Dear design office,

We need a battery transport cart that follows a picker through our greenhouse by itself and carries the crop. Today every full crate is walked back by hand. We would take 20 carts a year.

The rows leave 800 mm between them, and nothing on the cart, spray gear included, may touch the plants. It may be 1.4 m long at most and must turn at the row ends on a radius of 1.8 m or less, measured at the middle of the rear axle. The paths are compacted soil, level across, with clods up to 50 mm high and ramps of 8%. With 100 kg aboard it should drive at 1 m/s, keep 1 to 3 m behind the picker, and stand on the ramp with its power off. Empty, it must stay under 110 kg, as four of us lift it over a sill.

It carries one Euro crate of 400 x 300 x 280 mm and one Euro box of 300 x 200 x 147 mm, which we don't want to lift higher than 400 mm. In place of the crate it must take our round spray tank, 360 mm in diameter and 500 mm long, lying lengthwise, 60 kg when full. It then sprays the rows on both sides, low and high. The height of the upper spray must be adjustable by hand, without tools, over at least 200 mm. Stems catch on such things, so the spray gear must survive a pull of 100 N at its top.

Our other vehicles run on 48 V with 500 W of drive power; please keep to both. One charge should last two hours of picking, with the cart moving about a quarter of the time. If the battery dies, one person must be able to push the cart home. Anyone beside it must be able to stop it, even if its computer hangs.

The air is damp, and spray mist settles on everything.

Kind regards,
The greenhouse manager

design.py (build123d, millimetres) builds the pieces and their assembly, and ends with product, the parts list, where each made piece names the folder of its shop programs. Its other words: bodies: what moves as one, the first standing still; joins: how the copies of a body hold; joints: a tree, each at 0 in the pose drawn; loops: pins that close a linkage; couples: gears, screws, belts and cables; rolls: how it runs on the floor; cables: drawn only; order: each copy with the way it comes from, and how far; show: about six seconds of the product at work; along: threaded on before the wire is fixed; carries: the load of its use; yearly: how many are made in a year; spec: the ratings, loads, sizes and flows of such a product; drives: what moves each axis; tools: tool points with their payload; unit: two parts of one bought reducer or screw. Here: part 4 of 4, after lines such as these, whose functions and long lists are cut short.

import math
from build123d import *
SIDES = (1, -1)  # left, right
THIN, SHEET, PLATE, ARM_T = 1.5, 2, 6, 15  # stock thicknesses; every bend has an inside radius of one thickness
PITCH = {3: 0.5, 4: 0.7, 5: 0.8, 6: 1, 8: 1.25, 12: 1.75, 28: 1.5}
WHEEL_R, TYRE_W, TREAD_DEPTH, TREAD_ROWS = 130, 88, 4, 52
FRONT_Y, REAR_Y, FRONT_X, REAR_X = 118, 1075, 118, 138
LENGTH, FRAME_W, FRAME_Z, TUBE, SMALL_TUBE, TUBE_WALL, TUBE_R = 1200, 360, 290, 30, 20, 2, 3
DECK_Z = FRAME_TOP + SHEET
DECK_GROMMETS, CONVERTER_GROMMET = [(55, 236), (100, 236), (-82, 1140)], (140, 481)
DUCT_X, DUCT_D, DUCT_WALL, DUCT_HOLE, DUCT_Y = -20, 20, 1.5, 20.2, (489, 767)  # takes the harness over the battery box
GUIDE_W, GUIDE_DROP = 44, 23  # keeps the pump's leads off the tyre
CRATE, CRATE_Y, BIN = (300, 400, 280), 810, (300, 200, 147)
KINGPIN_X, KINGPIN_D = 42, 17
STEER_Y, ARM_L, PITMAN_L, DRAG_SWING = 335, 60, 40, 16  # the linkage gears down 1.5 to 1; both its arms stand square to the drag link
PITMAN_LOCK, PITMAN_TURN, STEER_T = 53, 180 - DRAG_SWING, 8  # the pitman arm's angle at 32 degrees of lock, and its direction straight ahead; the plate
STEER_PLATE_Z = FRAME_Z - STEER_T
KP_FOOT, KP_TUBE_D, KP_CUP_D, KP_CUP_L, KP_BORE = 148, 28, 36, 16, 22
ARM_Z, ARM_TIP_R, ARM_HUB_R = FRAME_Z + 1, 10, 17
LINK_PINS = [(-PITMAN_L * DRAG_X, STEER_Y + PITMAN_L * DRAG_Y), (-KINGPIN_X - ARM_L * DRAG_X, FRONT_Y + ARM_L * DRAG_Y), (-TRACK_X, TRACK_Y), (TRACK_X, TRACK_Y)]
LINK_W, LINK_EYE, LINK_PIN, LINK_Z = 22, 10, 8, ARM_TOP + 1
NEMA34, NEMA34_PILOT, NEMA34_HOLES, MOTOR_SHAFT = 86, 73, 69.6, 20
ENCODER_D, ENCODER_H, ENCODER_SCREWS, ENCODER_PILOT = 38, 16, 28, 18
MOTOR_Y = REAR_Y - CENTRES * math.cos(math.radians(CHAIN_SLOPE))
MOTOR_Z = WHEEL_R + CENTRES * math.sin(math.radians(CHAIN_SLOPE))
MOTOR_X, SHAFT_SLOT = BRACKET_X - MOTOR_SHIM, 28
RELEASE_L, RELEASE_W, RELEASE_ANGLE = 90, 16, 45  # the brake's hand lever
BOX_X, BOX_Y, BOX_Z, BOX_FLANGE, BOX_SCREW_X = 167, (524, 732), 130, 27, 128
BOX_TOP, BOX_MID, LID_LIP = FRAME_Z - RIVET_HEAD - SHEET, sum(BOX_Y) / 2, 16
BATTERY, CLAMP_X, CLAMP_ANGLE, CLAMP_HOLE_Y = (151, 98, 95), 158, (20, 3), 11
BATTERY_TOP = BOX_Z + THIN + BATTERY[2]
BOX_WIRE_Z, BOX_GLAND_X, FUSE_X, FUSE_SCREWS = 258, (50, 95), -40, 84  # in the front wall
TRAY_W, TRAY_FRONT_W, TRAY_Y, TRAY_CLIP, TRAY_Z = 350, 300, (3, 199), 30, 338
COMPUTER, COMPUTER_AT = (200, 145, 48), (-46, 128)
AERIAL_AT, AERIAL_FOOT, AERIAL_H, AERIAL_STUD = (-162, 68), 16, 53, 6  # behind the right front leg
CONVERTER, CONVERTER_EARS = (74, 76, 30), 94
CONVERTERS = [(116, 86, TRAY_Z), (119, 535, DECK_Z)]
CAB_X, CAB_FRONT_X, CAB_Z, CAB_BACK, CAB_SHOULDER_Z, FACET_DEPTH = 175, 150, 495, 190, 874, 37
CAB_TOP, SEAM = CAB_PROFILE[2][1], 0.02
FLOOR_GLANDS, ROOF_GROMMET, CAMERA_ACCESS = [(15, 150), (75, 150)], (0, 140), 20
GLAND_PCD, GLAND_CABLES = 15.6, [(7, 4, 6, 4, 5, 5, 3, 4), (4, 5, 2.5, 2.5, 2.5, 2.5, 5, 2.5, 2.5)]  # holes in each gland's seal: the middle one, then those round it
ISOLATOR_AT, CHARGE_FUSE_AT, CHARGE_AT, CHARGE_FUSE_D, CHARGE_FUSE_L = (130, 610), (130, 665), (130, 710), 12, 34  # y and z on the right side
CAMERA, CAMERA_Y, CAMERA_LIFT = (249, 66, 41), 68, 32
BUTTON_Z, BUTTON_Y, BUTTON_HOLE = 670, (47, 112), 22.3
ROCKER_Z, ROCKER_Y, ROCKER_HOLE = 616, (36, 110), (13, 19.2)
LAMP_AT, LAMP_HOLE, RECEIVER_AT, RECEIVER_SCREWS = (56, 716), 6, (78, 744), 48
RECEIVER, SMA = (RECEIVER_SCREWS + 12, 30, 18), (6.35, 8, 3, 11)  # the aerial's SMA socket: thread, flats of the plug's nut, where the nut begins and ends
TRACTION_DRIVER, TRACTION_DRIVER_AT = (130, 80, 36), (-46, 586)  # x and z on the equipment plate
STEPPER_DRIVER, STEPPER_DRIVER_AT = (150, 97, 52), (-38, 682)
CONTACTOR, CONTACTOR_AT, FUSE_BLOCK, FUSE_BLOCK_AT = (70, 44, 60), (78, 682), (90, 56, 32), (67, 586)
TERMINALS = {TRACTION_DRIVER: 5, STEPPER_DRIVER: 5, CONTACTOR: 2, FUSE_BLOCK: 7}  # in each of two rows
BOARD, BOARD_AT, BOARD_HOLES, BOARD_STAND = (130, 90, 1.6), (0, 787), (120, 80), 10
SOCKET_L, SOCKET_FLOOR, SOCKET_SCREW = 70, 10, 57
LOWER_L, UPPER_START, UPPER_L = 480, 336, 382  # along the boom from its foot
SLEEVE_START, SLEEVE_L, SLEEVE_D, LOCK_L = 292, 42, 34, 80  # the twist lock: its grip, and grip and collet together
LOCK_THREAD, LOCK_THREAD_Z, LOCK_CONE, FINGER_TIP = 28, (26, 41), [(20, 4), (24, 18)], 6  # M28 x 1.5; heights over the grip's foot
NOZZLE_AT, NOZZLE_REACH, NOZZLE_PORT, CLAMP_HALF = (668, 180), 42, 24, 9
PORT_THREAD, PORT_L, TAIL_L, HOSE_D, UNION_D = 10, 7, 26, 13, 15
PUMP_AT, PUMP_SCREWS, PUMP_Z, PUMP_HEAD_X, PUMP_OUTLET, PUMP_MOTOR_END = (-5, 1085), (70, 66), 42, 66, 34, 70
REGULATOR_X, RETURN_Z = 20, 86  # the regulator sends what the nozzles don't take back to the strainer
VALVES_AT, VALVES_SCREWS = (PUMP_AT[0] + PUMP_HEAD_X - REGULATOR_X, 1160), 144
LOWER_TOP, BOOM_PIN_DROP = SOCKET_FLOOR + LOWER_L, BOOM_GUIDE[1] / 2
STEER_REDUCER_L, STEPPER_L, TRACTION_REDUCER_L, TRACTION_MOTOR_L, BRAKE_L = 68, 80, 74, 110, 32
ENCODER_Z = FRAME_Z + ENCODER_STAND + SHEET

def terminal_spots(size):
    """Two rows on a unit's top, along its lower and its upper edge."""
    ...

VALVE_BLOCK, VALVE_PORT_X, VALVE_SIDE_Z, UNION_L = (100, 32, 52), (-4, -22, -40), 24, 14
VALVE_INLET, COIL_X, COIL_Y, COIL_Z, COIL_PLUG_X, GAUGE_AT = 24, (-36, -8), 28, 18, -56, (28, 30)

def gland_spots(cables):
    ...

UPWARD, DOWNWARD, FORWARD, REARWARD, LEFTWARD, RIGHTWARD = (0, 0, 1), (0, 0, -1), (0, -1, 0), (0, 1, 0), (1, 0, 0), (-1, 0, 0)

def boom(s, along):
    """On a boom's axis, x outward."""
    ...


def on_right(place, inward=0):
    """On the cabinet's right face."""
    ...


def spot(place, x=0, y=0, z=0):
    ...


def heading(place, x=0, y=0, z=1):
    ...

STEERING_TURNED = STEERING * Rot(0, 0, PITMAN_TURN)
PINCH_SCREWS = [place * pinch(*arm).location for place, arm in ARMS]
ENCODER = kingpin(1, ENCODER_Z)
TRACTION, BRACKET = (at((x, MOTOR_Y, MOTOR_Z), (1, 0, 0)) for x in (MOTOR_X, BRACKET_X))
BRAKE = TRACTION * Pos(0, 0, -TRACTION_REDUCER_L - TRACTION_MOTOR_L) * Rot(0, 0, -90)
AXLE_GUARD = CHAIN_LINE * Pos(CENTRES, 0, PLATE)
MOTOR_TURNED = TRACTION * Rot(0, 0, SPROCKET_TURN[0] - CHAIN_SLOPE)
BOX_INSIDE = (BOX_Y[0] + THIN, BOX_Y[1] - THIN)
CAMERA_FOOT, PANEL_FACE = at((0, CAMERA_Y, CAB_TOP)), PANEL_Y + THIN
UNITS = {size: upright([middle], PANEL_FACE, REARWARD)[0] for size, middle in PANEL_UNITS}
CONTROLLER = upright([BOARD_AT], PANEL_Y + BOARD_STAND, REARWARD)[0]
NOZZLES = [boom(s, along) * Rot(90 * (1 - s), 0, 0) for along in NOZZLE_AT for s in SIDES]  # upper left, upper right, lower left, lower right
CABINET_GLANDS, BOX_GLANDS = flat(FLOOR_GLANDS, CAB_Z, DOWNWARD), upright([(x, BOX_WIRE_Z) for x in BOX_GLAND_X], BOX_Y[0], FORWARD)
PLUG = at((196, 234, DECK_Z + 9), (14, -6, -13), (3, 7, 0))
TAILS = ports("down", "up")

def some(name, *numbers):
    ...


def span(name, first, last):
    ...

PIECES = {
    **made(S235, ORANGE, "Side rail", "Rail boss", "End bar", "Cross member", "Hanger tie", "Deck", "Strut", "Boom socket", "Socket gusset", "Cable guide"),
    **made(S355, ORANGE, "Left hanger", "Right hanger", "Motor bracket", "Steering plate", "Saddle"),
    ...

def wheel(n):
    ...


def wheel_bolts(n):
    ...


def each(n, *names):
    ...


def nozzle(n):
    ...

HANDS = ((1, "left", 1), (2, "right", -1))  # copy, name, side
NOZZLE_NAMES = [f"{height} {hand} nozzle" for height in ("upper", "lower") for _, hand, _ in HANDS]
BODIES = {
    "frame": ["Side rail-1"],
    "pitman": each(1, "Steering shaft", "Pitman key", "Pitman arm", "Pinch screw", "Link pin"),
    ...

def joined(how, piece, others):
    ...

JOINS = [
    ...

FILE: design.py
    *joined("press", "Deck-1", span("Clinch nut M4", 1, 12)), *joined("press", "Base tray-1", span("Clinch nut M4", 27, 33)),
    *joined("press", "Battery box-1", span("Clinch nut M5", 1, 8)), *joined("press", "Battery clamp-1", some("Clinch nut M6", 1, 2)),
    *joined("press", "Cabinet back-1", span("Clinch nut M4", 13, 18)), *[[f"Clinch nut M5-{k + 8}", f"Panel rail-{(k + 1) // 2}", "press"] for k in range(1, 5)],
    *joined("press", "Equipment plate-1", span("Clinch nut M4", 19, 26) + span("Board standoff", 1, 4)),
    *[[f"Rivet nut-{k}", tube, "crimp"] for k, tube in enumerate(some("Cross member", 1, 1, 2, 2) + some("Side rail", 1, 1, 2, 2), 1)],
    *joined("snap", "Left side-1", ["Lamp-1", *some("Rocker switch", 1, 2), *span("Blanking plug", 1, 5)]),  # their rims bedded in silicone sealant
    *joined("glue", "Battery box-1", some("Wall liner", 1, 2)), *[[f"Door pad-{k}", f"Battery door-{(k + 1) // 2}", "glue"] for k in range(1, 5)],
    ["Clamp pad-1", "Battery clamp-1", "glue"], *[[f"Door gasket-{n}", f"Battery door-{n}", "glue"] for n in (1, 2)],
    *joined("glue", "Cable duct-1", some("Cross member", 1, 2)),  # with polyurethane sealant
    ["Crate-1", "Deck-1", "rests"], ["Bin-1", "Hatch-1", "rests"],
]


def hinge(name, on, moves, where, axis, **more):
    return {"name": name, "type": "hinge", "on": on, "moves": moves, "at": list(where), "axis": list(axis), **more}


NOZZLE_RUNS = [(SLEEVE_START + LOCK_L + CLAMP_HALF, UPPER_START + UPPER_L + CLAMP_HALF + 3), (SOCKET_L + CLAMP_HALF, SLEEVE_START - CLAMP_HALF)]  # along the boom
LOCK_OPEN, LOCK_OFF = 180, 360 * (SLEEVE_L - LOCK_THREAD_Z[0]) / PITCH[LOCK_THREAD]  # degrees until the mast slides, and until the grip is off its thread
MAST_RUN = [NOZZLE_AT[1] + CLAMP_HALF - SLEEVE_START + PITCH[LOCK_THREAD] * LOCK_OPEN / 360, LOWER_TOP - UPPER_START]  # down to the lower nozzle, up to the guide's head
JOINTS = [
    hinge("steering", "frame", "pitman", (0, STEER_Y, ARM_Z), UPWARD, range=[-PITMAN_LOCK, PITMAN_LOCK]),
    hinge("drag link", "pitman", "drag link", (*LINK_PINS[0], LINK_Z), UPWARD),
    *[hinge(f"{hand} kingpin", "frame", f"{hand} knuckle", (s * KINGPIN_X, FRONT_Y, KP_FOOT), UPWARD) for _, hand, s in HANDS],
    hinge("track rod", "right knuckle", "track rod", (*LINK_PINS[2], LINK_Z), UPWARD),
    *[hinge(f"front {hand} wheel", f"{hand} knuckle", f"front {hand} wheel", (s * FRONT_X, FRONT_Y, WHEEL_R), LEFTWARD) for _, hand, s in HANDS],
    hinge("traction", "frame", "motor shaft", spot(TRACTION), LEFTWARD),
    hinge("brake release", "frame", "brake lever", spot(BRAKE), RIGHTWARD, range=[0, RELEASE_ANGLE], holds_by=["Brake lever-1", "Traction brake-1"]),
    hinge("differential", "frame", "differential", (0, REAR_Y, WHEEL_R), LEFTWARD),
    *[hinge(f"rear {hand} wheel", "frame", f"rear {hand} wheel", (s * REAR_X, REAR_Y, WHEEL_R), LEFTWARD) for _, hand, s in HANDS],
    *[hinge(f"{hand} mast", "frame", f"{hand} mast", spot(boom(s, UPPER_START)), heading(boom(s, 0)), type="turn-slide", range=MAST_RUN, after={f"{hand} lock": LOCK_OPEN},
            holds_by=each(n, "Boom collet", "Lower boom")) for n, hand, s in HANDS],
    *[hinge(f"{hand} lock", f"{hand} mast", f"{hand} lock", spot(boom(s, SLEEVE_START)), heading(boom(s, 0), z=-1), type="screw", pitch=PITCH[LOCK_THREAD], range=[0, LOCK_OFF], comes_out=True)
      for _, hand, s in HANDS],
    # A nozzle has this range with its hose off; the hose allows about half a turn
    *[hinge(name, f"{HANDS[k][1]} mast" if k < 2 else "frame", name, spot(NOZZLES[k]), heading(boom(SIDES[k % 2], 0)), type="turn-slide", range=[end - NOZZLE_AT[k // 2] for end in NOZZLE_RUNS[k // 2]], comes_out=k < 2,
            holds_by=[nozzle(k + 1)[0], f"{'Upper' if k < 2 else 'Lower'} boom-{k % 2 + 1}"]) for k, name in enumerate(NOZZLE_NAMES)],
]


# Connectors on the controller board: x, y, pins and series. No two have the same series and pin count, so each lead fits its own socket only.
JACK_PITCH = {"XH": 2.5, "XA": 2.5, "PH": 2, "ZH": 1.5, "VH": 3.96, "Micro-Fit": 3}  # JST, and Molex for the 48 V lead
JACKS = {"supply": (-44, -36, 2, "VH"), "contactor": (-31, -36, 4, "XA"), "valves": (-15, -36, 4, "XH"), "stepper": (1, -36, 4, "PH"),
         "encoder": (15, -36, 3, "XH"), "serial": (28, -36, 3, "PH"), "traction": (44, -36, 5, "XH"),
         "start": (-44, 36, 2, "XH"), "stop": (-32, 36, 2, "XA"), "lamp": (-20, 36, 2, "PH"), "receiver": (-6, 36, 3, "XA"), "charger": (34, 36, 2, "ZH"), "bus": (46, 36, 2, "Micro-Fit")}
RED, BLACK, YELLOW, SIGNAL, HOSE = "red rubber", "black rubber", "yellow rubber", "#2c2e30 rubber", "#ff7a1c rubber"
BEND, SLOT_PITCH, LOW_RUN = 3.2, 6.5, FRAME_Z + 8


def run(marks):
    return [[body, [round(v, 2) for v in point], [round(v, 4) for v in way]] for body, point, way in marks]


def cable(d, finish, *points):
    """Straight runs from point to point; each corner is rounded with a radius of BEND diameters."""
    points = [Vector(p) for p in points]
    ways = [(q - p).normalized() for p, q in zip(points, points[1:])]
    marks = [("frame", points[0], ways[0])]
    for p, u, v in zip(points[1:], ways, ways[1:]):
        cut = BEND * d * math.tan(math.radians(u.get_angle(v)) / 2)
        marks += [("frame", p - u * cut, u), ("frame", p + v * cut, v)]
    return {"d": d, "finish": finish, "through": run(marks + [("frame", points[-1], ways[-1])])}


def hose(k, *marks):
    """From a nozzle's tail, through points with their directions."""
    first = (NOZZLE_NAMES[k], spot(TAILS[k], z=TAIL_L), heading(TAILS[k]))
    return {"d": HOSE_D, "finish": HOSE, "through": run([first] + [("frame", point, Vector(way).normalized()) for point, way in marks])}


def lead(point, y):
    """A terminal that faces along the cart, and the corner beyond it."""
    return [point, (point[0], y, point[2])]


def terminal(size, k, y):
    return lead(spot(UNITS[size], *terminal_spots(size)[k], size[2]), y)


def jack_pin(name, pin=None):
    """On the board: one pin of a connector, or its middle."""
    x, y, pins, series = JACKS[name]
    return x + (JACK_PITCH[series] * (pin - (pins + 1) / 2) if pin else 0), y


def jack(name, y, pin=None):
    return lead(spot(CONTROLLER, *jack_pin(name, pin), BOARD[2]), y)


def slot(n, i, k):
    """A place in one of the deck's grommets."""
    return DECK_GROMMETS[n][0] + i * SLOT_PITCH, DECK_GROMMETS[n][1] + k * SLOT_PITCH


def down(source, n, k, out=None):
    """From a terminal, out to its own depth, and down through its hole in a gland of the cabinet's floor."""
    x, y, _ = spot(CABINET_GLANDS[n], *gland_spots(GLAND_CABLES[n])[k])
    return [*source(out or y), (x, y, CAB_Z + 35), (x, y, CAB_Z - 55)]


def under_deck(n, i, k, to_y=405):
    """Down through a front grommet and back over the steering plate."""
    (x, y), z = slot(n, i, k), LOW_RUN + k * SLOT_PITCH
    return [(x, y, 385), (x, y, z), (x, to_y, z)]


def through_duct(x, z, beyond):
    return [(DUCT_X + x, y, FRAME_Z + TUBE / 2 + z) for y in (DUCT_Y[0] - 24, DUCT_Y[1] + beyond)]


def into_box(n, y):
    return [(BOX_GLAND_X[n], v, BOX_WIRE_Z) for v in (BOX_Y[0] - 45, y)]


def unit_way(size, k):
    return lambda y: terminal(size, k, y)


def board_way(name, pin=None):
    return lambda y: jack(name, y, pin)


def link_units(a, b, y):
    return [*a(y), *b(y)[::-1]]


def pole(s, k, rise):
    """The k-th battery terminal from the front, on one side, and the corner above it."""
    point = (s * (BATTERY[0] - 15), BOX_MID + (-1, -1, 1, 1)[k] * BATTERY[1] / 2 + (-24, 24)[k % 2], BATTERY_TOP + 6)
    return [point, (*point[:2], point[2] + rise)]


def rocker_tab(n, z, x):
    return [(CAB_X - 18, ROCKER_Y[n], ROCKER_Z + z), (x, ROCKER_Y[n], ROCKER_Z + z)]


def stop_contact(x):
    """From under the stop button's second contact to the rear."""
    return lambda y: [(x, BUTTON_Y[0], BUTTON_Z - 20), (x, BUTTON_Y[0], BUTTON_Z - 35), (x, y, BUTTON_Z - 35)]


def right_lead(place, depth, x, aside=0, up=0):
    """From the back of a part in the cabinet's right side, in to x."""
    return [(u, place[0] + aside, place[1] + up) for u in (THIN + depth - CAB_X, x)]


def converter_1(x, y):
    """Up to the rear of the converter beside the computer."""
    face = CONVERTERS[0][1] + CONVERTER[1] / 2
    return [(x - 4, y + 8, TRAY_Z + 62), (x, y, TRAY_Z + 10), (x, face, TRAY_Z + 10)]


def converter_2(i, k, z):
    """From the front of the converter on the deck, down through its grommet to z, and forward."""
    x, y, top = CONVERTER_GROMMET[0] + 1.4 * i, CONVERTER_GROMMET[1] - 1.4 * k, DECK_Z + 13 + 1.4 * k
    return [(x, CONVERTERS[1][1] - CONVERTER[1] / 2, top), (x, y, top), (x, y, z), (x, y - 25, z)]


def to_computer(x):
    y, z = COMPUTER_AT[1] + COMPUTER[1] / 2, TRAY_Z + COMPUTER[2] / 2
    return [(x, y + 28, z + 55), (x, y + 28, z), (x, y, z)]


def to_rear(i, k):
    """Over the gearmotor, through the guide, and to below the rear grommet."""
    (x, y), z = slot(2, i, k), FRAME_Z - GUIDE_DROP + k * SLOT_PITCH
    return [(x, MOTOR_Y, z), (x, y, z)]


def to_motor(y, x, z, face):
    return [(x, y, MOTOR_Z + z), (x, MOTOR_Y - face, MOTOR_Z + z)]


def to_pump(i):
    (x, y), z = slot(2, i, 0), DECK_Z + PUMP_Z + 5 * i
    return [(x, y, z), (x, PUMP_AT[1] + 6 * i, z), (PUMP_AT[0] - PUMP_MOTOR_END, PUMP_AT[1] + 6 * i, z)]


FUSE_Y = BOX_INSIDE[0] + 24
OUTLET_X, BRAKE_X = MOTOR_X - TRACTION_REDUCER_L - TRACTION_MOTOR_L + 17, MOTOR_X - TRACTION_REDUCER_L - TRACTION_MOTOR_L - 20
STEPPER_OUTLET = (0, STEER_Y + NEMA34 / 2 + 8, STEER_PLATE_Z - STEER_REDUCER_L - STEPPER_L + 17)
VALVE_PLACE = Pos(*VALVES_AT, DECK_Z)
TOP_PORTS = [spot(VALVE_PLACE, x, 0, VALVE_BLOCK[2] + UNION_L) for x in VALVE_PORT_X]
SIDE_PORT = spot(VALVE_PLACE, VALVE_BLOCK[0] / 2 + UNION_L, 0, VALVE_SIDE_Z)
FUSE_WAYS, DRIVER_WAYS, STEPPER_WAYS, CONTACTOR_WAYS = ([unit_way(size, k) for k in range(2 * TERMINALS[size])] for size in (FUSE_BLOCK, TRACTION_DRIVER, STEPPER_DRIVER, CONTACTOR))

# 48 V, 30 A: four 12 V 12 Ah batteries in series > main fuse > isolator > first bus of the fuse block, on 6 mm2; the charging socket lies between fuse and isolator, with its own 6.3 A fuse.
# 48 V switched, 30 A: first bus > contactor > second bus > traction driver (25 A, 2 x 2.5 mm2), stepper driver (7.5 A), rocker 2 and converter 2 (3 A).
# 12 V logic, 10 A: first bus (3 A) > rocker 1 > converter 1 > computer (3 A, it feeds the camera, 1.3 A) and controller board (1.1 A), which makes 5 V and 3.3 V.
# 12 V spray, 10 A: converter 2 > pump (4 A).
# Traction driver: phases (30 A peak), Hall sensors and the brake's coil, each on its own cable; speed (0 to 5 V, 0 V at reset), reverse and enable come from the board.
# Stepper driver: both windings (4.2 A) on one cable; step, direction and free come from the board, which reads the encoder (5 V, 0 to 5 V).
# Board: RS232 to the computer, receiver (its aerial stands outside the steel cabinet), lamp, both valves (0.33 A each, by the inline plug) and the contactor's coil and holding contact.
# Start: the board measures both buses (a 3 A fuse on each). It charges the second through 22 ohms before it closes the contactor, and refuses if that bus stays live, as the contact has welded.
# Battery: under 46 V the lamp blinks and the computer is told; at 43 V the cart stops, and at 42 V the converters shut off. The charger's plug bridges pin 3 to minus, which bars driving.
# Stop, first contact: 12 V > left stop button > right stop button > start button or holding contact > coil, valves and the gate of the enable line. Open, it cuts both drives and the pump without the controller.
# Stop, second contact: those of both buttons lie in series in the brake coil's lead, so the brake falls on even while the rolling motor feeds its driver. The driver doesn't run with this lead open, there or at the hand release.
# Liquid: strainer > pump (4 l/min) > valve block > four nozzles (0.8 l/min each); the regulator holds 3 bar and returns the rest to the strainer. The tank and its suction hose are off while the cart carries crates.
CABLES = [
    # battery box
    cable(5, BLACK, *pole(-1, 1, 28), *pole(-1, 2, 28)[::-1]),
    cable(5, BLACK, *pole(-1, 3, 20), (-95, 660, BATTERY_TOP + 18), (95, 660, BATTERY_TOP + 18), *pole(1, 3, 20)[::-1]),
    cable(5, BLACK, *pole(1, 2, 28), *pole(1, 1, 28)[::-1]),
    cable(5, RED, *pole(-1, 0, 25), (FUSE_X - 55, FUSE_Y, BOX_WIRE_Z), (FUSE_X - 32, FUSE_Y, BOX_WIRE_Z)),
    # cabinet to battery box
    cable(5, RED, *down(lambda y: right_lead(ISOLATOR_AT, 40, -110, 10) + [(-80, y, 610), (55, y, 575)], 1, 6, 174), *under_deck(1, -1, 0), *into_box(0, FUSE_Y), (FUSE_X + 32, FUSE_Y, BOX_WIRE_Z)),
    cable(5, BLACK, *down(FUSE_WAYS[1], 1, 1), *under_deck(1, 0, 0), *into_box(1, pole(1, 0, 0)[0][1]), *pole(1, 0, 25)[::-1]),
    # traction
    cable(7, BLACK, *link_units(FUSE_WAYS[6], DRIVER_WAYS[1], 122)),
    cable(5, SIGNAL, *link_units(board_way("traction"), DRIVER_WAYS[8], 132)),
    cable(7, BLACK, *down(DRIVER_WAYS[5], 0, 0), *under_deck(0, 0, 0), *through_duct(0, -4.6, 30), *to_motor(797, OUTLET_X, -12, 48)),
    cable(4, SIGNAL, *down(DRIVER_WAYS[6], 0, 3), *under_deck(0, -1, 0, 402), *through_duct(-5.6, 0.2, 22), *to_motor(789, OUTLET_X, 12, 48)),
    cable(4, BLACK, *link_units(stop_contact(131), DRIVER_WAYS[7], 166)),
    cable(4, BLACK, *down(stop_contact(145), 0, 1, 180), *under_deck(0, 0, 1, 412), *through_duct(5.6, 0.2, 40), *to_motor(807, BRAKE_X, 0, 38)),
    # steering
    cable(6, BLACK, *down(STEPPER_WAYS[5], 0, 2), *under_deck(0, 1.1, 0, 425), *lead(STEPPER_OUTLET, 425)[::-1]),
    cable(4, SIGNAL, *down(board_way("encoder"), 0, 7), (30, 223, 378), (30, 223, ENCODER_Z + 10), *lead(spot(ENCODER, 0, ENCODER_D / 2, 10), 170)[::-1]),
    cable(4, SIGNAL, *link_units(board_way("stepper"), STEPPER_WAYS[7], 128)),
    cable(5, BLACK, *link_units(FUSE_WAYS[12], STEPPER_WAYS[0], 132)),
    # cabinet
    cable(5, RED, *right_lead(ISOLATOR_AT, 40, -120, -10), *FUSE_WAYS[13](ISOLATOR_AT[0] - 10)[::-1]),
    cable(2.5, RED, *right_lead(CHARGE_AT, 12, -124, 0, -4), *right_lead(CHARGE_FUSE_AT, CHARGE_FUSE_L, -124)[::-1]),
    cable(2.5, RED, *lead(spot(on_right(CHARGE_FUSE_AT, THIN), CHARGE_FUSE_D / 2, 0, -20), 158), *lead(spot(on_right(ISOLATOR_AT, THIN), 14, 0, -34), 158)[::-1]),
    cable(2.5, BLACK, *right_lead(CHARGE_AT, 12, -118, -4, 2), (-118, 131, 580), *FUSE_WAYS[4](131)[::-1]),
    cable(3, SIGNAL, *jack("charger", 134), *right_lead(CHARGE_AT, 12, -135, 4, 2)[::-1]),
    cable(5, RED, *link_units(FUSE_WAYS[8], CONTACTOR_WAYS[0], 140)),
    cable(5, RED, *link_units(CONTACTOR_WAYS[1], FUSE_WAYS[10], 140)),
    cable(4, SIGNAL, *link_units(board_way("contactor"), CONTACTOR_WAYS[3], 138)),
    cable(4, SIGNAL, *jack("bus", 144), (45, 144, 700), *FUSE_WAYS[11](144)[::-1]),
    cable(2.5, RED, *FUSE_WAYS[7](104), (126, 104, ROCKER_Z + 4), *rocker_tab(0, 4, 126)[::-1]),
    cable(2.5, RED, *FUSE_WAYS[9](112), (100, 118, ROCKER_Z + 4), (138, 130, ROCKER_Z + 4), *rocker_tab(1, 4, 138)[::-1]),
    *[cable(4, SIGNAL, *jack(name, y), (CAB_X - 38, y, 800), (CAB_X - 38, button_y, BUTTON_Z + 60), (CAB_X - 38, button_y, BUTTON_Z + 20))
      for name, y, button_y in (("stop", 86, BUTTON_Y[0]), ("start", 98, BUTTON_Y[1]))],
    # from the left stop button to the right one, in front of the equipment plate: first and second contact
    *[cable(4, finish, *[(s * (CAB_X - 50), BUTTON_Y[0], BUTTON_Z + up) for s in SIDES]) for up, finish in ((10, SIGNAL), (-10, BLACK))],
    *[cable(1.5, finish, *jack("lamp", 105 - s, pin), (125, 105 - s, 760 + 2 * s), (148, LAMP_AT[0] + 34, LAMP_AT[1] + s), (148, LAMP_AT[0], LAMP_AT[1] + s), (CAB_X - 14, LAMP_AT[0], LAMP_AT[1] + s))
      for pin, s, finish in ((1, -1, RED), (2, 1, BLACK))],
    cable(3, SIGNAL, *jack("receiver", 128), (110, 128, 770), (120, RECEIVER_AT[0] + 14, RECEIVER_AT[1]), (CAB_X - THIN - RECEIVER[2], RECEIVER_AT[0] + 14, RECEIVER_AT[1])),
    cable(3, BLACK, *down(lambda y: [*lead((CAB_X - THIN - RECEIVER[2] / 2, RECEIVER_AT[0] + RECEIVER[0] / 2 + SMA[3], RECEIVER_AT[1]), y), (150, y, 560), (25, y, 555)], 0, 6, 183),
          (AERIAL_AT[0] + 20, 140, 420), (AERIAL_AT[0], 115, TRAY_Z + 5), (AERIAL_AT[0], AERIAL_AT[1] + AERIAL_FOOT / 2, TRAY_Z + 5)),
    # computer bay
    cable(2.5, BLACK, *down(FUSE_WAYS[3], 1, 5), *converter_1(128, 196)),
    cable(2.5, BLACK, *down(board_way("supply", 2), 1, 4, 152), *converter_1(132, 200)),
    cable(2.5, YELLOW, *down(board_way("supply", 1), 1, 3, 149), *converter_1(136, 204)),
    cable(2.5, RED, *down(lambda y: rocker_tab(0, -4, 132) + [(132, y, ROCKER_Z - 4)], 1, 2), *converter_1(140, 208)),
    cable(4, BLACK, *converter_1(92, 215)[:0:-1], (24, 215, TRAY_Z + 18), (24, COMPUTER_AT[1] + COMPUTER[1] / 2, TRAY_Z + 18)),
    cable(5, BLACK, *down(board_way("serial"), 0, 4, 164), *to_computer(-70)),
    cable(5, BLACK, *down(lambda y: lead(spot(CAMERA_FOOT, 0, CAMERA[1] / 2, CAMERA_LIFT + 12), ROOF_GROMMET[1]) + [(*ROOF_GROMMET, CAB_TOP - 30), (0, y, 800), (0, y, 600)], 0, 5, 174), *to_computer(-40)),
    # spray kit
    cable(2.5, RED, *down(lambda y: rocker_tab(1, -4, 142) + [(142, y, ROCKER_Z - 10)], 1, 8), *under_deck(1, 1.3, 0), *converter_2(1, 1, LOW_RUN)[::-1]),
    cable(2.5, BLACK, *down(FUSE_WAYS[2], 1, 7), *under_deck(1, 0.8, 0), *converter_2(-1, 1, LOW_RUN)[::-1]),
    *[cable(2.5, finish, *converter_2(s, -1, LOW_RUN - 8 + 1.5 * s)[:3], (CONVERTER_GROMMET[0] - 25, 446 + 2 * s, 312), (DUCT_X + 3 * s, 446 + 2 * s, 312), *through_duct(3 * s, 5.8, 52), *to_rear(i, 0), *to_pump(i))
      for s, i, finish in ((1, -0.6, YELLOW), (-1, -1.2, BLACK))],
    cable(4, BLACK, *down(board_way("valves"), 1, 0, 164), spot(PLUG, z=-65), spot(PLUG, z=-20)),
    cable(4, BLACK, spot(PLUG, z=20), spot(PLUG, z=37), (172, 224, 272), (128, 400, 274), (115, 436, 307), *through_duct(0, 2, 60), *to_rear(-0.3, 1),
          (*slot(2, -0.3, 1), DECK_Z + COIL_Z), spot(VALVE_PLACE, -90, COIL_Y, COIL_Z), spot(VALVE_PLACE, COIL_PLUG_X, COIL_Y, COIL_Z)),
    *[cable(HOSE_D, HOSE, (PUMP_AT[0] + PUMP_HEAD_X, PUMP_AT[1] + PUMP_OUTLET, DECK_Z + z), spot(VALVE_PLACE, REGULATOR_X, -VALVE_INLET, z)) for z in (PUMP_Z, RETURN_Z)],
    # the upper hoses have a loop for the masts' travel
    hose(0, ((246, 1205, 780), (-20, -12, -100)), ((201, 1174, 620), (-15, -15, -100)), ((186, 1162, 445), DOWNWARD), ((148, 1135, 398), (-76, -54, 0)), ((110, 1108, 445), UPWARD),
         ((110, 1108, 505), UPWARD), ((73, 1134, 550), (-73, 52, 0)), ((TOP_PORTS[0][0], TOP_PORTS[0][1], 505), DOWNWARD), (TOP_PORTS[0], DOWNWARD)),
    hose(2, ((226, 1175, 554), FORWARD), ((222, 1135, 505), (-15, 0, -100)), ((198, 1135, 410), (-25, 0, -100)), ((130, 1158, 346), (-100, 10, 0)), (SIDE_PORT, RIGHTWARD)),
    hose(1, ((-260, 1213, 720), DOWNWARD), ((-262, 1195, 545), (0, -10, -100)), ((-250, 1150, 497), (30, -100, 0)), ((-222, 1112, 545), (30, 0, 100)), ((-150, 1125, 616), (100, 20, 0)), ((-45, 1150, 530), (60, 10, -80)),
         ((TOP_PORTS[1][0], TOP_PORTS[1][1], 415), DOWNWARD), (TOP_PORTS[1], DOWNWARD)),
    hose(3, ((-165, 1160, 586), (80, -55, 0)), ((-70, 1160, 505), (60, 0, -70)), ((TOP_PORTS[2][0], TOP_PORTS[2][1], 400), DOWNWARD), (TOP_PORTS[2], DOWNWARD)),
]


def put(copies, way=None, travel=40, **more):
    step = {"put": [copies] if isinstance(copies, str) else list(copies), **more}
    return {**step, "from": list(way), "travel": travel} if way else step


def group(name, *steps):
    return {"group": name, "steps": list(steps)}


def bearing(kind, k):
    return each(k, f"{kind} bearing inner", f"{kind} bearing outer")


def through_window(copies, *moves):
    return put(copies, path=[*map(list, moves), [0, 240, 0]])


def kingpin_steps(n, hand, s):
    out = (s, 0, 0)
    return [
        group(f"{hand} housing", put(f"Kingpin housing-{n}"), put(bearing("Kingpin", 2 * n - 1), DOWNWARD, 20), put(bearing("Kingpin", 2 * n), UPWARD, 20)),
        put(f"@{hand} housing", DOWNWARD, 20), put(span("Flange screw", 4 * n - 3, 4 * n), DOWNWARD, 150),
        group(f"{hand} kingpin", put(f"Kingpin-{n}"), put(f"Stub axle-{n}", out), put(f"Stub set screw-{n}", DOWNWARD, 20)),
        put(f"@{hand} kingpin", DOWNWARD, 180), put(f"Kingpin shim-{n}", UPWARD), put(f"Kingpin key-{n}", path=[[10 * s, 0, 0], [0, 0, 40]]),
        put("Steering arm-1" if s > 0 else "Bell crank-1", UPWARD), put(f"Kingpin circlip-{n}", UPWARD, 20), put(f"Pinch screw-{n + 1}", REARWARD)]


def rear_axle_steps(n, hand, s):
    out, inward = (s, 0, 0), (-s, 0, 0)
    return [
        group(f"{hand} axle", put(f"Half shaft-{n}"), put(bearing("Wheel", 2 * n + 4), inward, 110), put(f"Axle spacer-{n}", inward, 100), put(f"Axle housing-{n}", inward, 110),
              put(bearing("Wheel", 2 * n + 3), inward, 70), put(f"Shaft circlip-{n}", inward, 60), put(f"Differential spacer-{n}", inward, 60), put(each(n, "Differential key", "Hub key"), UPWARD)),
        put(f"@{hand} axle", out, 80), put(span("Flange screw", 4 * n + 5, 4 * n + 8), out, 130)]


def wheel_steps(n, hand, s):
    out, inward = (s, 0, 0), (-s, 0, 0)
    return [
        group(f"front {hand} wheel", put(f"Front hub-{n}"), put(bearing("Wheel", 2 * n - 1), inward, 20), put(f"Hub spacer-{n}", out, 50), put(bearing("Wheel", 2 * n), out, 20),
              put(wheel(n), out, 80), put(wheel_bolts(n), out, 60)),
        put(f"@front {hand} wheel", out, 130), put(f"Axle washer-{n}", out), put(f"Axle nut-{n}", out),
        group(f"rear {hand} wheel", put(f"Rear hub-{n}"), put(wheel(n + 2), out, 80), put(wheel_bolts(n + 2), out, 60)),
        put(f"@rear {hand} wheel", out, 130), put(f"Axle washer-{n + 2}", out), put(f"Axle nut-{n + 2}", out)]


def door_steps(n, hand, s):
    return [group(f"{hand} door", put(f"Battery door-{n}"), put(f"Door handle-{n}", (s, 0, 0), 20),
                  put(some("Handle screw", 2 * n - 1, 2 * n) + some("Door pad", 2 * n - 1, 2 * n) + [f"Door gasket-{n}"], (-s, 0, 0))), put(f"@{hand} door", (s, 0, 0), 60)]


def boom_steps(n, hand, s):
    up, down = heading(boom(s, 0)), heading(boom(s, 0), z=-1)
    return [
        group(f"{hand} boom", put(f"Lower boom-{n}"), put(f"Boom guide-{n}", up), put(f"Boom pin-{n}", REARWARD), put(f"Upper boom-{n}", up, 200),
              put(f"Boom collet-{n}", down, 380), put(f"Boom sleeve-{n}", down, 340), put(nozzle(n + 2), down, 200), put(f"Nozzle screw-{n + 2}", FORWARD),
              put(f"Boom plug-{n}", up, 20), put(nozzle(n), up, 80), put(f"Nozzle screw-{n}", FORWARD)),
        put(f"@{hand} boom", up, 80), put(f"Set screw M6-{n + 1}", heading(boom(s, 0), 1, 0, 0))]


def both(steps):
    return [step for hand in HANDS for step in steps(*hand)]


ORDER = [
    # the weldment
    put("Side rail-1"), put(some("End bar", 1, 2) + span("Cross member", 1, 3), UPWARD), put("Side rail-2", UPWARD), put(span("Rail boss", 1, 4), UPWARD),
    put(each(1, "Left hanger", "Right hanger", "Motor bracket"), DOWNWARD), put("Hanger tie-1", REARWARD, 70),
    group("deck", put("Deck-1"), put(span("Clinch nut M4", 1, 12), DOWNWARD)), put("@deck", UPWARD),
    put(some("Saddle", 1, 2), UPWARD), put(span("Strut", 1, 8), UPWARD, 210), put(some("Boom socket", 1, 2), REARWARD), put(some("Socket gusset", 1, 2), FORWARD, 20), put("Cable guide-1", DOWNWARD),
    put(span("Rivet nut", 1, 4), DOWNWARD), put(span("Rivet nut", 5, 8), UPWARD), put(span("Deck grommet", 1, 3) + ["Converter grommet-1"], UPWARD), put("Deck grommet-4", FORWARD),
    put("Cable duct-1", FORWARD, 290),

    # steering
    group("steering", put("Steering plate-1"), put("Steering stop-1", UPWARD), put("Stop nut-1", DOWNWARD), *both(kingpin_steps),
          put(each(1, "Steering reducer", "Stepper", "Steering shaft"), DOWNWARD), put(span("Reducer screw", 1, 4), UPWARD),
          put("Pitman key-1", path=[heading(STEERING_TURNED, 10, 0, 0), [0, 0, 40]]), put("Pitman arm-1", UPWARD), put("Pinch screw-1", heading(PINCH_SCREWS[0])),
          group("drag link", put("Drag link-1"), put(some("Link bush", 1, 2), DOWNWARD, 20)), put("@drag link", UPWARD),
          group("track rod", put("Track rod-1"), put(some("Link bush", 3, 4), DOWNWARD, 20)), put("@track rod", UPWARD), put(span("Link pin", 1, 4), UPWARD),
          put("Encoder magnet-1", UPWARD), put("Encoder set screw-1", REARWARD), put(some("Encoder spacer", 1, 2), UPWARD),
          group("encoder", put("Encoder plate-1"), put("Encoder-1", UPWARD), put(some("Screw M3", 1, 2), DOWNWARD, 20)), put("@encoder", UPWARD), put(some("Encoder plate screw", 1, 2), UPWARD)),
    put("@steering", DOWNWARD, 80), put(span("Steering bolt", 1, 4), DOWNWARD, 60), put("Hatch-1", UPWARD), put(span("Deck screw", 1, 4), UPWARD),
    # batteries
    group("box", put("Battery box-1"), put(span("Clinch nut M5", 1, 4), path=[[0, 10, 0], [0, 0, 160]]), put(span("Clinch nut M5", 5, 8), path=[[0, -10, 0], [0, 0, 160]]),
          put(some("Wall liner", 1, 2), LEFTWARD, 320), put(some("Box gland", 1, 2), FORWARD), put(some("Box gland nut", 1, 2), REARWARD), put("Main fuse-1", UPWARD, 60), put(some("Fuse screw", 1, 2), FORWARD),
          put("Battery lid-1", UPWARD)),
    put("@box", DOWNWARD), put(span("Box screw", 1, 4), DOWNWARD, 180), *[put(f"Battery-{n}", LEFTWARD if n < 3 else RIGHTWARD, 220) for n in range(1, 5)],
    group("clamp", put("Battery clamp-1"), put(some("Clinch nut M6", 1, 2), UPWARD), put("Clamp pad-1", DOWNWARD)), put("@clamp", path=[[0, 0, 8], [380, 0, 0]]),
    *[step for n, _, s in HANDS for step in (put(f"Clamp post-{n}", (s, 0, 0), 60), put(f"Clamp screw-{n}", DOWNWARD, 120))],
    *both(door_steps), put(span("Screw M5", 1, 4), FORWARD, 20), put(span("Screw M5", 5, 8), REARWARD, 20),
    # traction and wheels
    group("differential", put(["Differential case-1", *some("Side gear", 1, 2)]), put("Axle sprocket-1", LEFTWARD, 20), put(span("Flange screw", 17, 20), LEFTWARD, 20)),
    put("@differential", DOWNWARD, 120), *both(rear_axle_steps),
    group("gearmotor", put(each(1, "Traction reducer", "Traction motor", "Traction brake", "Brake lever", "Traction shaft")), put("Motor shim-1", LEFTWARD, 60), put("Sprocket key-1", heading(MOTOR_TURNED, 1, 0, 0), 50)),
    put("@gearmotor", path=[[-50, 0, 0], [0, 0, -150]]), put(span("Motor screw", 1, 4), LEFTWARD), put("Motor sprocket-1", LEFTWARD), put("Set screw M6-1", heading(MOTOR_TURNED, 0, 1, 0), 50),
    put("Chain-1", in_place="wound"), put("Axle guard-1", heading(AXLE_GUARD, 1, 0, 0), 200), put(some("Guard screw", 3, 4), LEFTWARD, 60),
    put(some("Guard spacer", 1, 2), LEFTWARD, 60), put("Chain guard-1", LEFTWARD, 60), put(some("Guard screw", 1, 2), LEFTWARD, 60), *both(wheel_steps),
    # stand and cabinet
    group("stand", put("Base tray-1"), put(span("Clinch nut M4", 27, 33) + span("Tray spacer", 1, 4), DOWNWARD), put(span("Leg", 1, 4), UPWARD),
          put(each(1, "Computer", "Converter"), UPWARD, 170), put(span("Computer screw", 1, 4) + some("Deck screw", 9, 10), UPWARD, 170)),
    put("@stand", UPWARD), put(span("Tray screw", 1, 4), UPWARD, 200), put("Aerial-1", UPWARD),
    group("cabinet", put("Cabinet back-1"), put(span("Clinch nut M4", 13, 18), FORWARD, 220), put(span("Leg spigot", 1, 4), DOWNWARD), put("Cabinet front-1", (0, -0.7, 0.7)), put("Left side-1", LEFTWARD),
          *[step for n in (1, 2) for step in (group(f"rail {n}", put(f"Panel rail-{n}"), put(some("Clinch nut M5", 2 * n + 7, 2 * n + 8), FORWARD)), put(f"@rail {n}", RIGHTWARD, 360))],
          put("Right side-1", RIGHTWARD), put(each(1, "Drive gland", "Supply gland"), DOWNWARD), through_window(some("Floor gland nut", 1, 2), (0, 0, 60)), put("Roof grommet-1", UPWARD),
          put(each(1, "Camera foot", "Camera head", "Camera lens"), UPWARD), put("Camera screw-1", DOWNWARD, 430), put("Floor grommet-1", DOWNWARD),
          *[step for name in ("Stop", "Start") for step in (put(each(1, f"{name} barrel", f"{name} button"), LEFTWARD), through_window(f"{name} contacts-1", (-70, 0, 0)))],
          put(each(2, "Stop barrel", "Stop button"), RIGHTWARD), through_window("Stop contacts-2", (70, 0, 0)),
          put(["Lamp-1", *some("Rocker switch", 1, 2), *span("Blanking plug", 1, 5)], LEFTWARD), through_window("Receiver-1", (-70, 0, 0)), put(some("Receiver screw", 1, 2), LEFTWARD, 20),
          through_window(each(1, "Isolator", "Charge socket", "Charge fuse"), (70, 0, 0)), put(each(1, "Isolator seal", "Socket seal", "Fuse seal"), RIGHTWARD),
          put(each(1, "Isolator key", "Charge cap", "Fuse cap"), RIGHTWARD)),
    put("@cabinet", UPWARD, 60), put(span("Leg screw", 1, 4), REARWARD),
    group("equipment", put("Equipment plate-1"), put(span("Clinch nut M4", 19, 26) + span("Board standoff", 1, 4), FORWARD),
          put(each(1, "Traction driver", "Stepper driver", "Contactor", "Fuse block", "Controller board"), REARWARD, 100), put(span("Unit screw", 1, 8) + span("Screw M3", 3, 6), REARWARD, 100)),
    through_window("@equipment"), through_window(span("Screw M5", 9, 12)),
    put("Cover gasket-1", REARWARD), put("Service cover-1", REARWARD), put(span("Cover screw", 1, 6), REARWARD),
    # spray kit and boxes
    put(["Converter-2", "Pump-1", "Valve block-1"], UPWARD), put(span("Deck screw", 5, 8) + span("Pump screw", 1, 4), UPWARD, 130), *both(boom_steps),
    put("Inline plug-1", LEFTWARD), put(each(1, "Bin", "Crate"), UPWARD, 220),
]

PAYLOAD_KG = 100
product = {
    "name": "Follow-me greenhouse transport cart",
    "yearly": 20,
    "pieces": PIECES,
    "bodies": BODIES,
    "joins": JOINS,
    "joints": JOINTS,
    "loops": [{"between": ["drag link", "right knuckle"], "at": [*LINK_PINS[1], LINK_Z], "axis": list(UPWARD)},
              {"between": ["track rod", "left knuckle"], "at": [*LINK_PINS[3], LINK_Z], "axis": list(UPWARD)}],
    "couples": [{"follows": "differential", "drive": "traction", "between": ["Axle sprocket-1", "Motor sprocket-1"], "belt": "Chain-1"},
                # One to one is straight ahead; in a turn the differential lets the outer wheel run up to 20% faster than the inner
                *[{"follows": f"rear {hand} wheel", "drive": "differential", "ratio": 1, "between": [f"Side gear-{n}", "Differential case-1"], "unit": True} for n, hand, _ in HANDS]],
    "rolls": {"along": list(FORWARD), "wheels": [[f"{end} {hand} wheel", f"Tyre-{n + k}"] for end, k in (("front", 0), ("rear", 2)) for n, hand, _ in HANDS], "driven_by": "rear left wheel"},
    "drives": [{"joint": "steering", "by": ["Steering reducer-1", "Steering shaft-1"], "rated": 29, "peak": 44, "speed": 90},  # 44 and 66 N m at the kingpins
               {"joint": "traction", "by": ["Traction reducer-1", "Traction shaft-1"], "rated": 27, "peak": 54, "speed": 900, "brake": True}],  # 54 N m and 1 m/s at the wheels
    "tools": [{"on": "Deck-1", "at": [0, CRATE_Y, DECK_Z], "payload_kg": PAYLOAD_KG}],
    "carries": [{"on": ["Deck-1"], "newtons": 10 * PAYLOAD_KG}],
    "cables": CABLES,
    "order": ORDER,
    "show": [{"move": {"traction": 500}, "seconds": 1.5}, {"move": {"traction": 700, "steering": PITMAN_LOCK}, "seconds": 1},
             {"move": {"traction": 1000, "steering": -PITMAN_LOCK}, "seconds": 1.5}, {"move": {"traction": 1200, "steering": 0}, "seconds": 1}, {"move": {"traction": 700}, "seconds": 1.5}],
    "spec": {"grams": 85000, "volts": 48, "watts": 500},  # the mass is an estimate
}
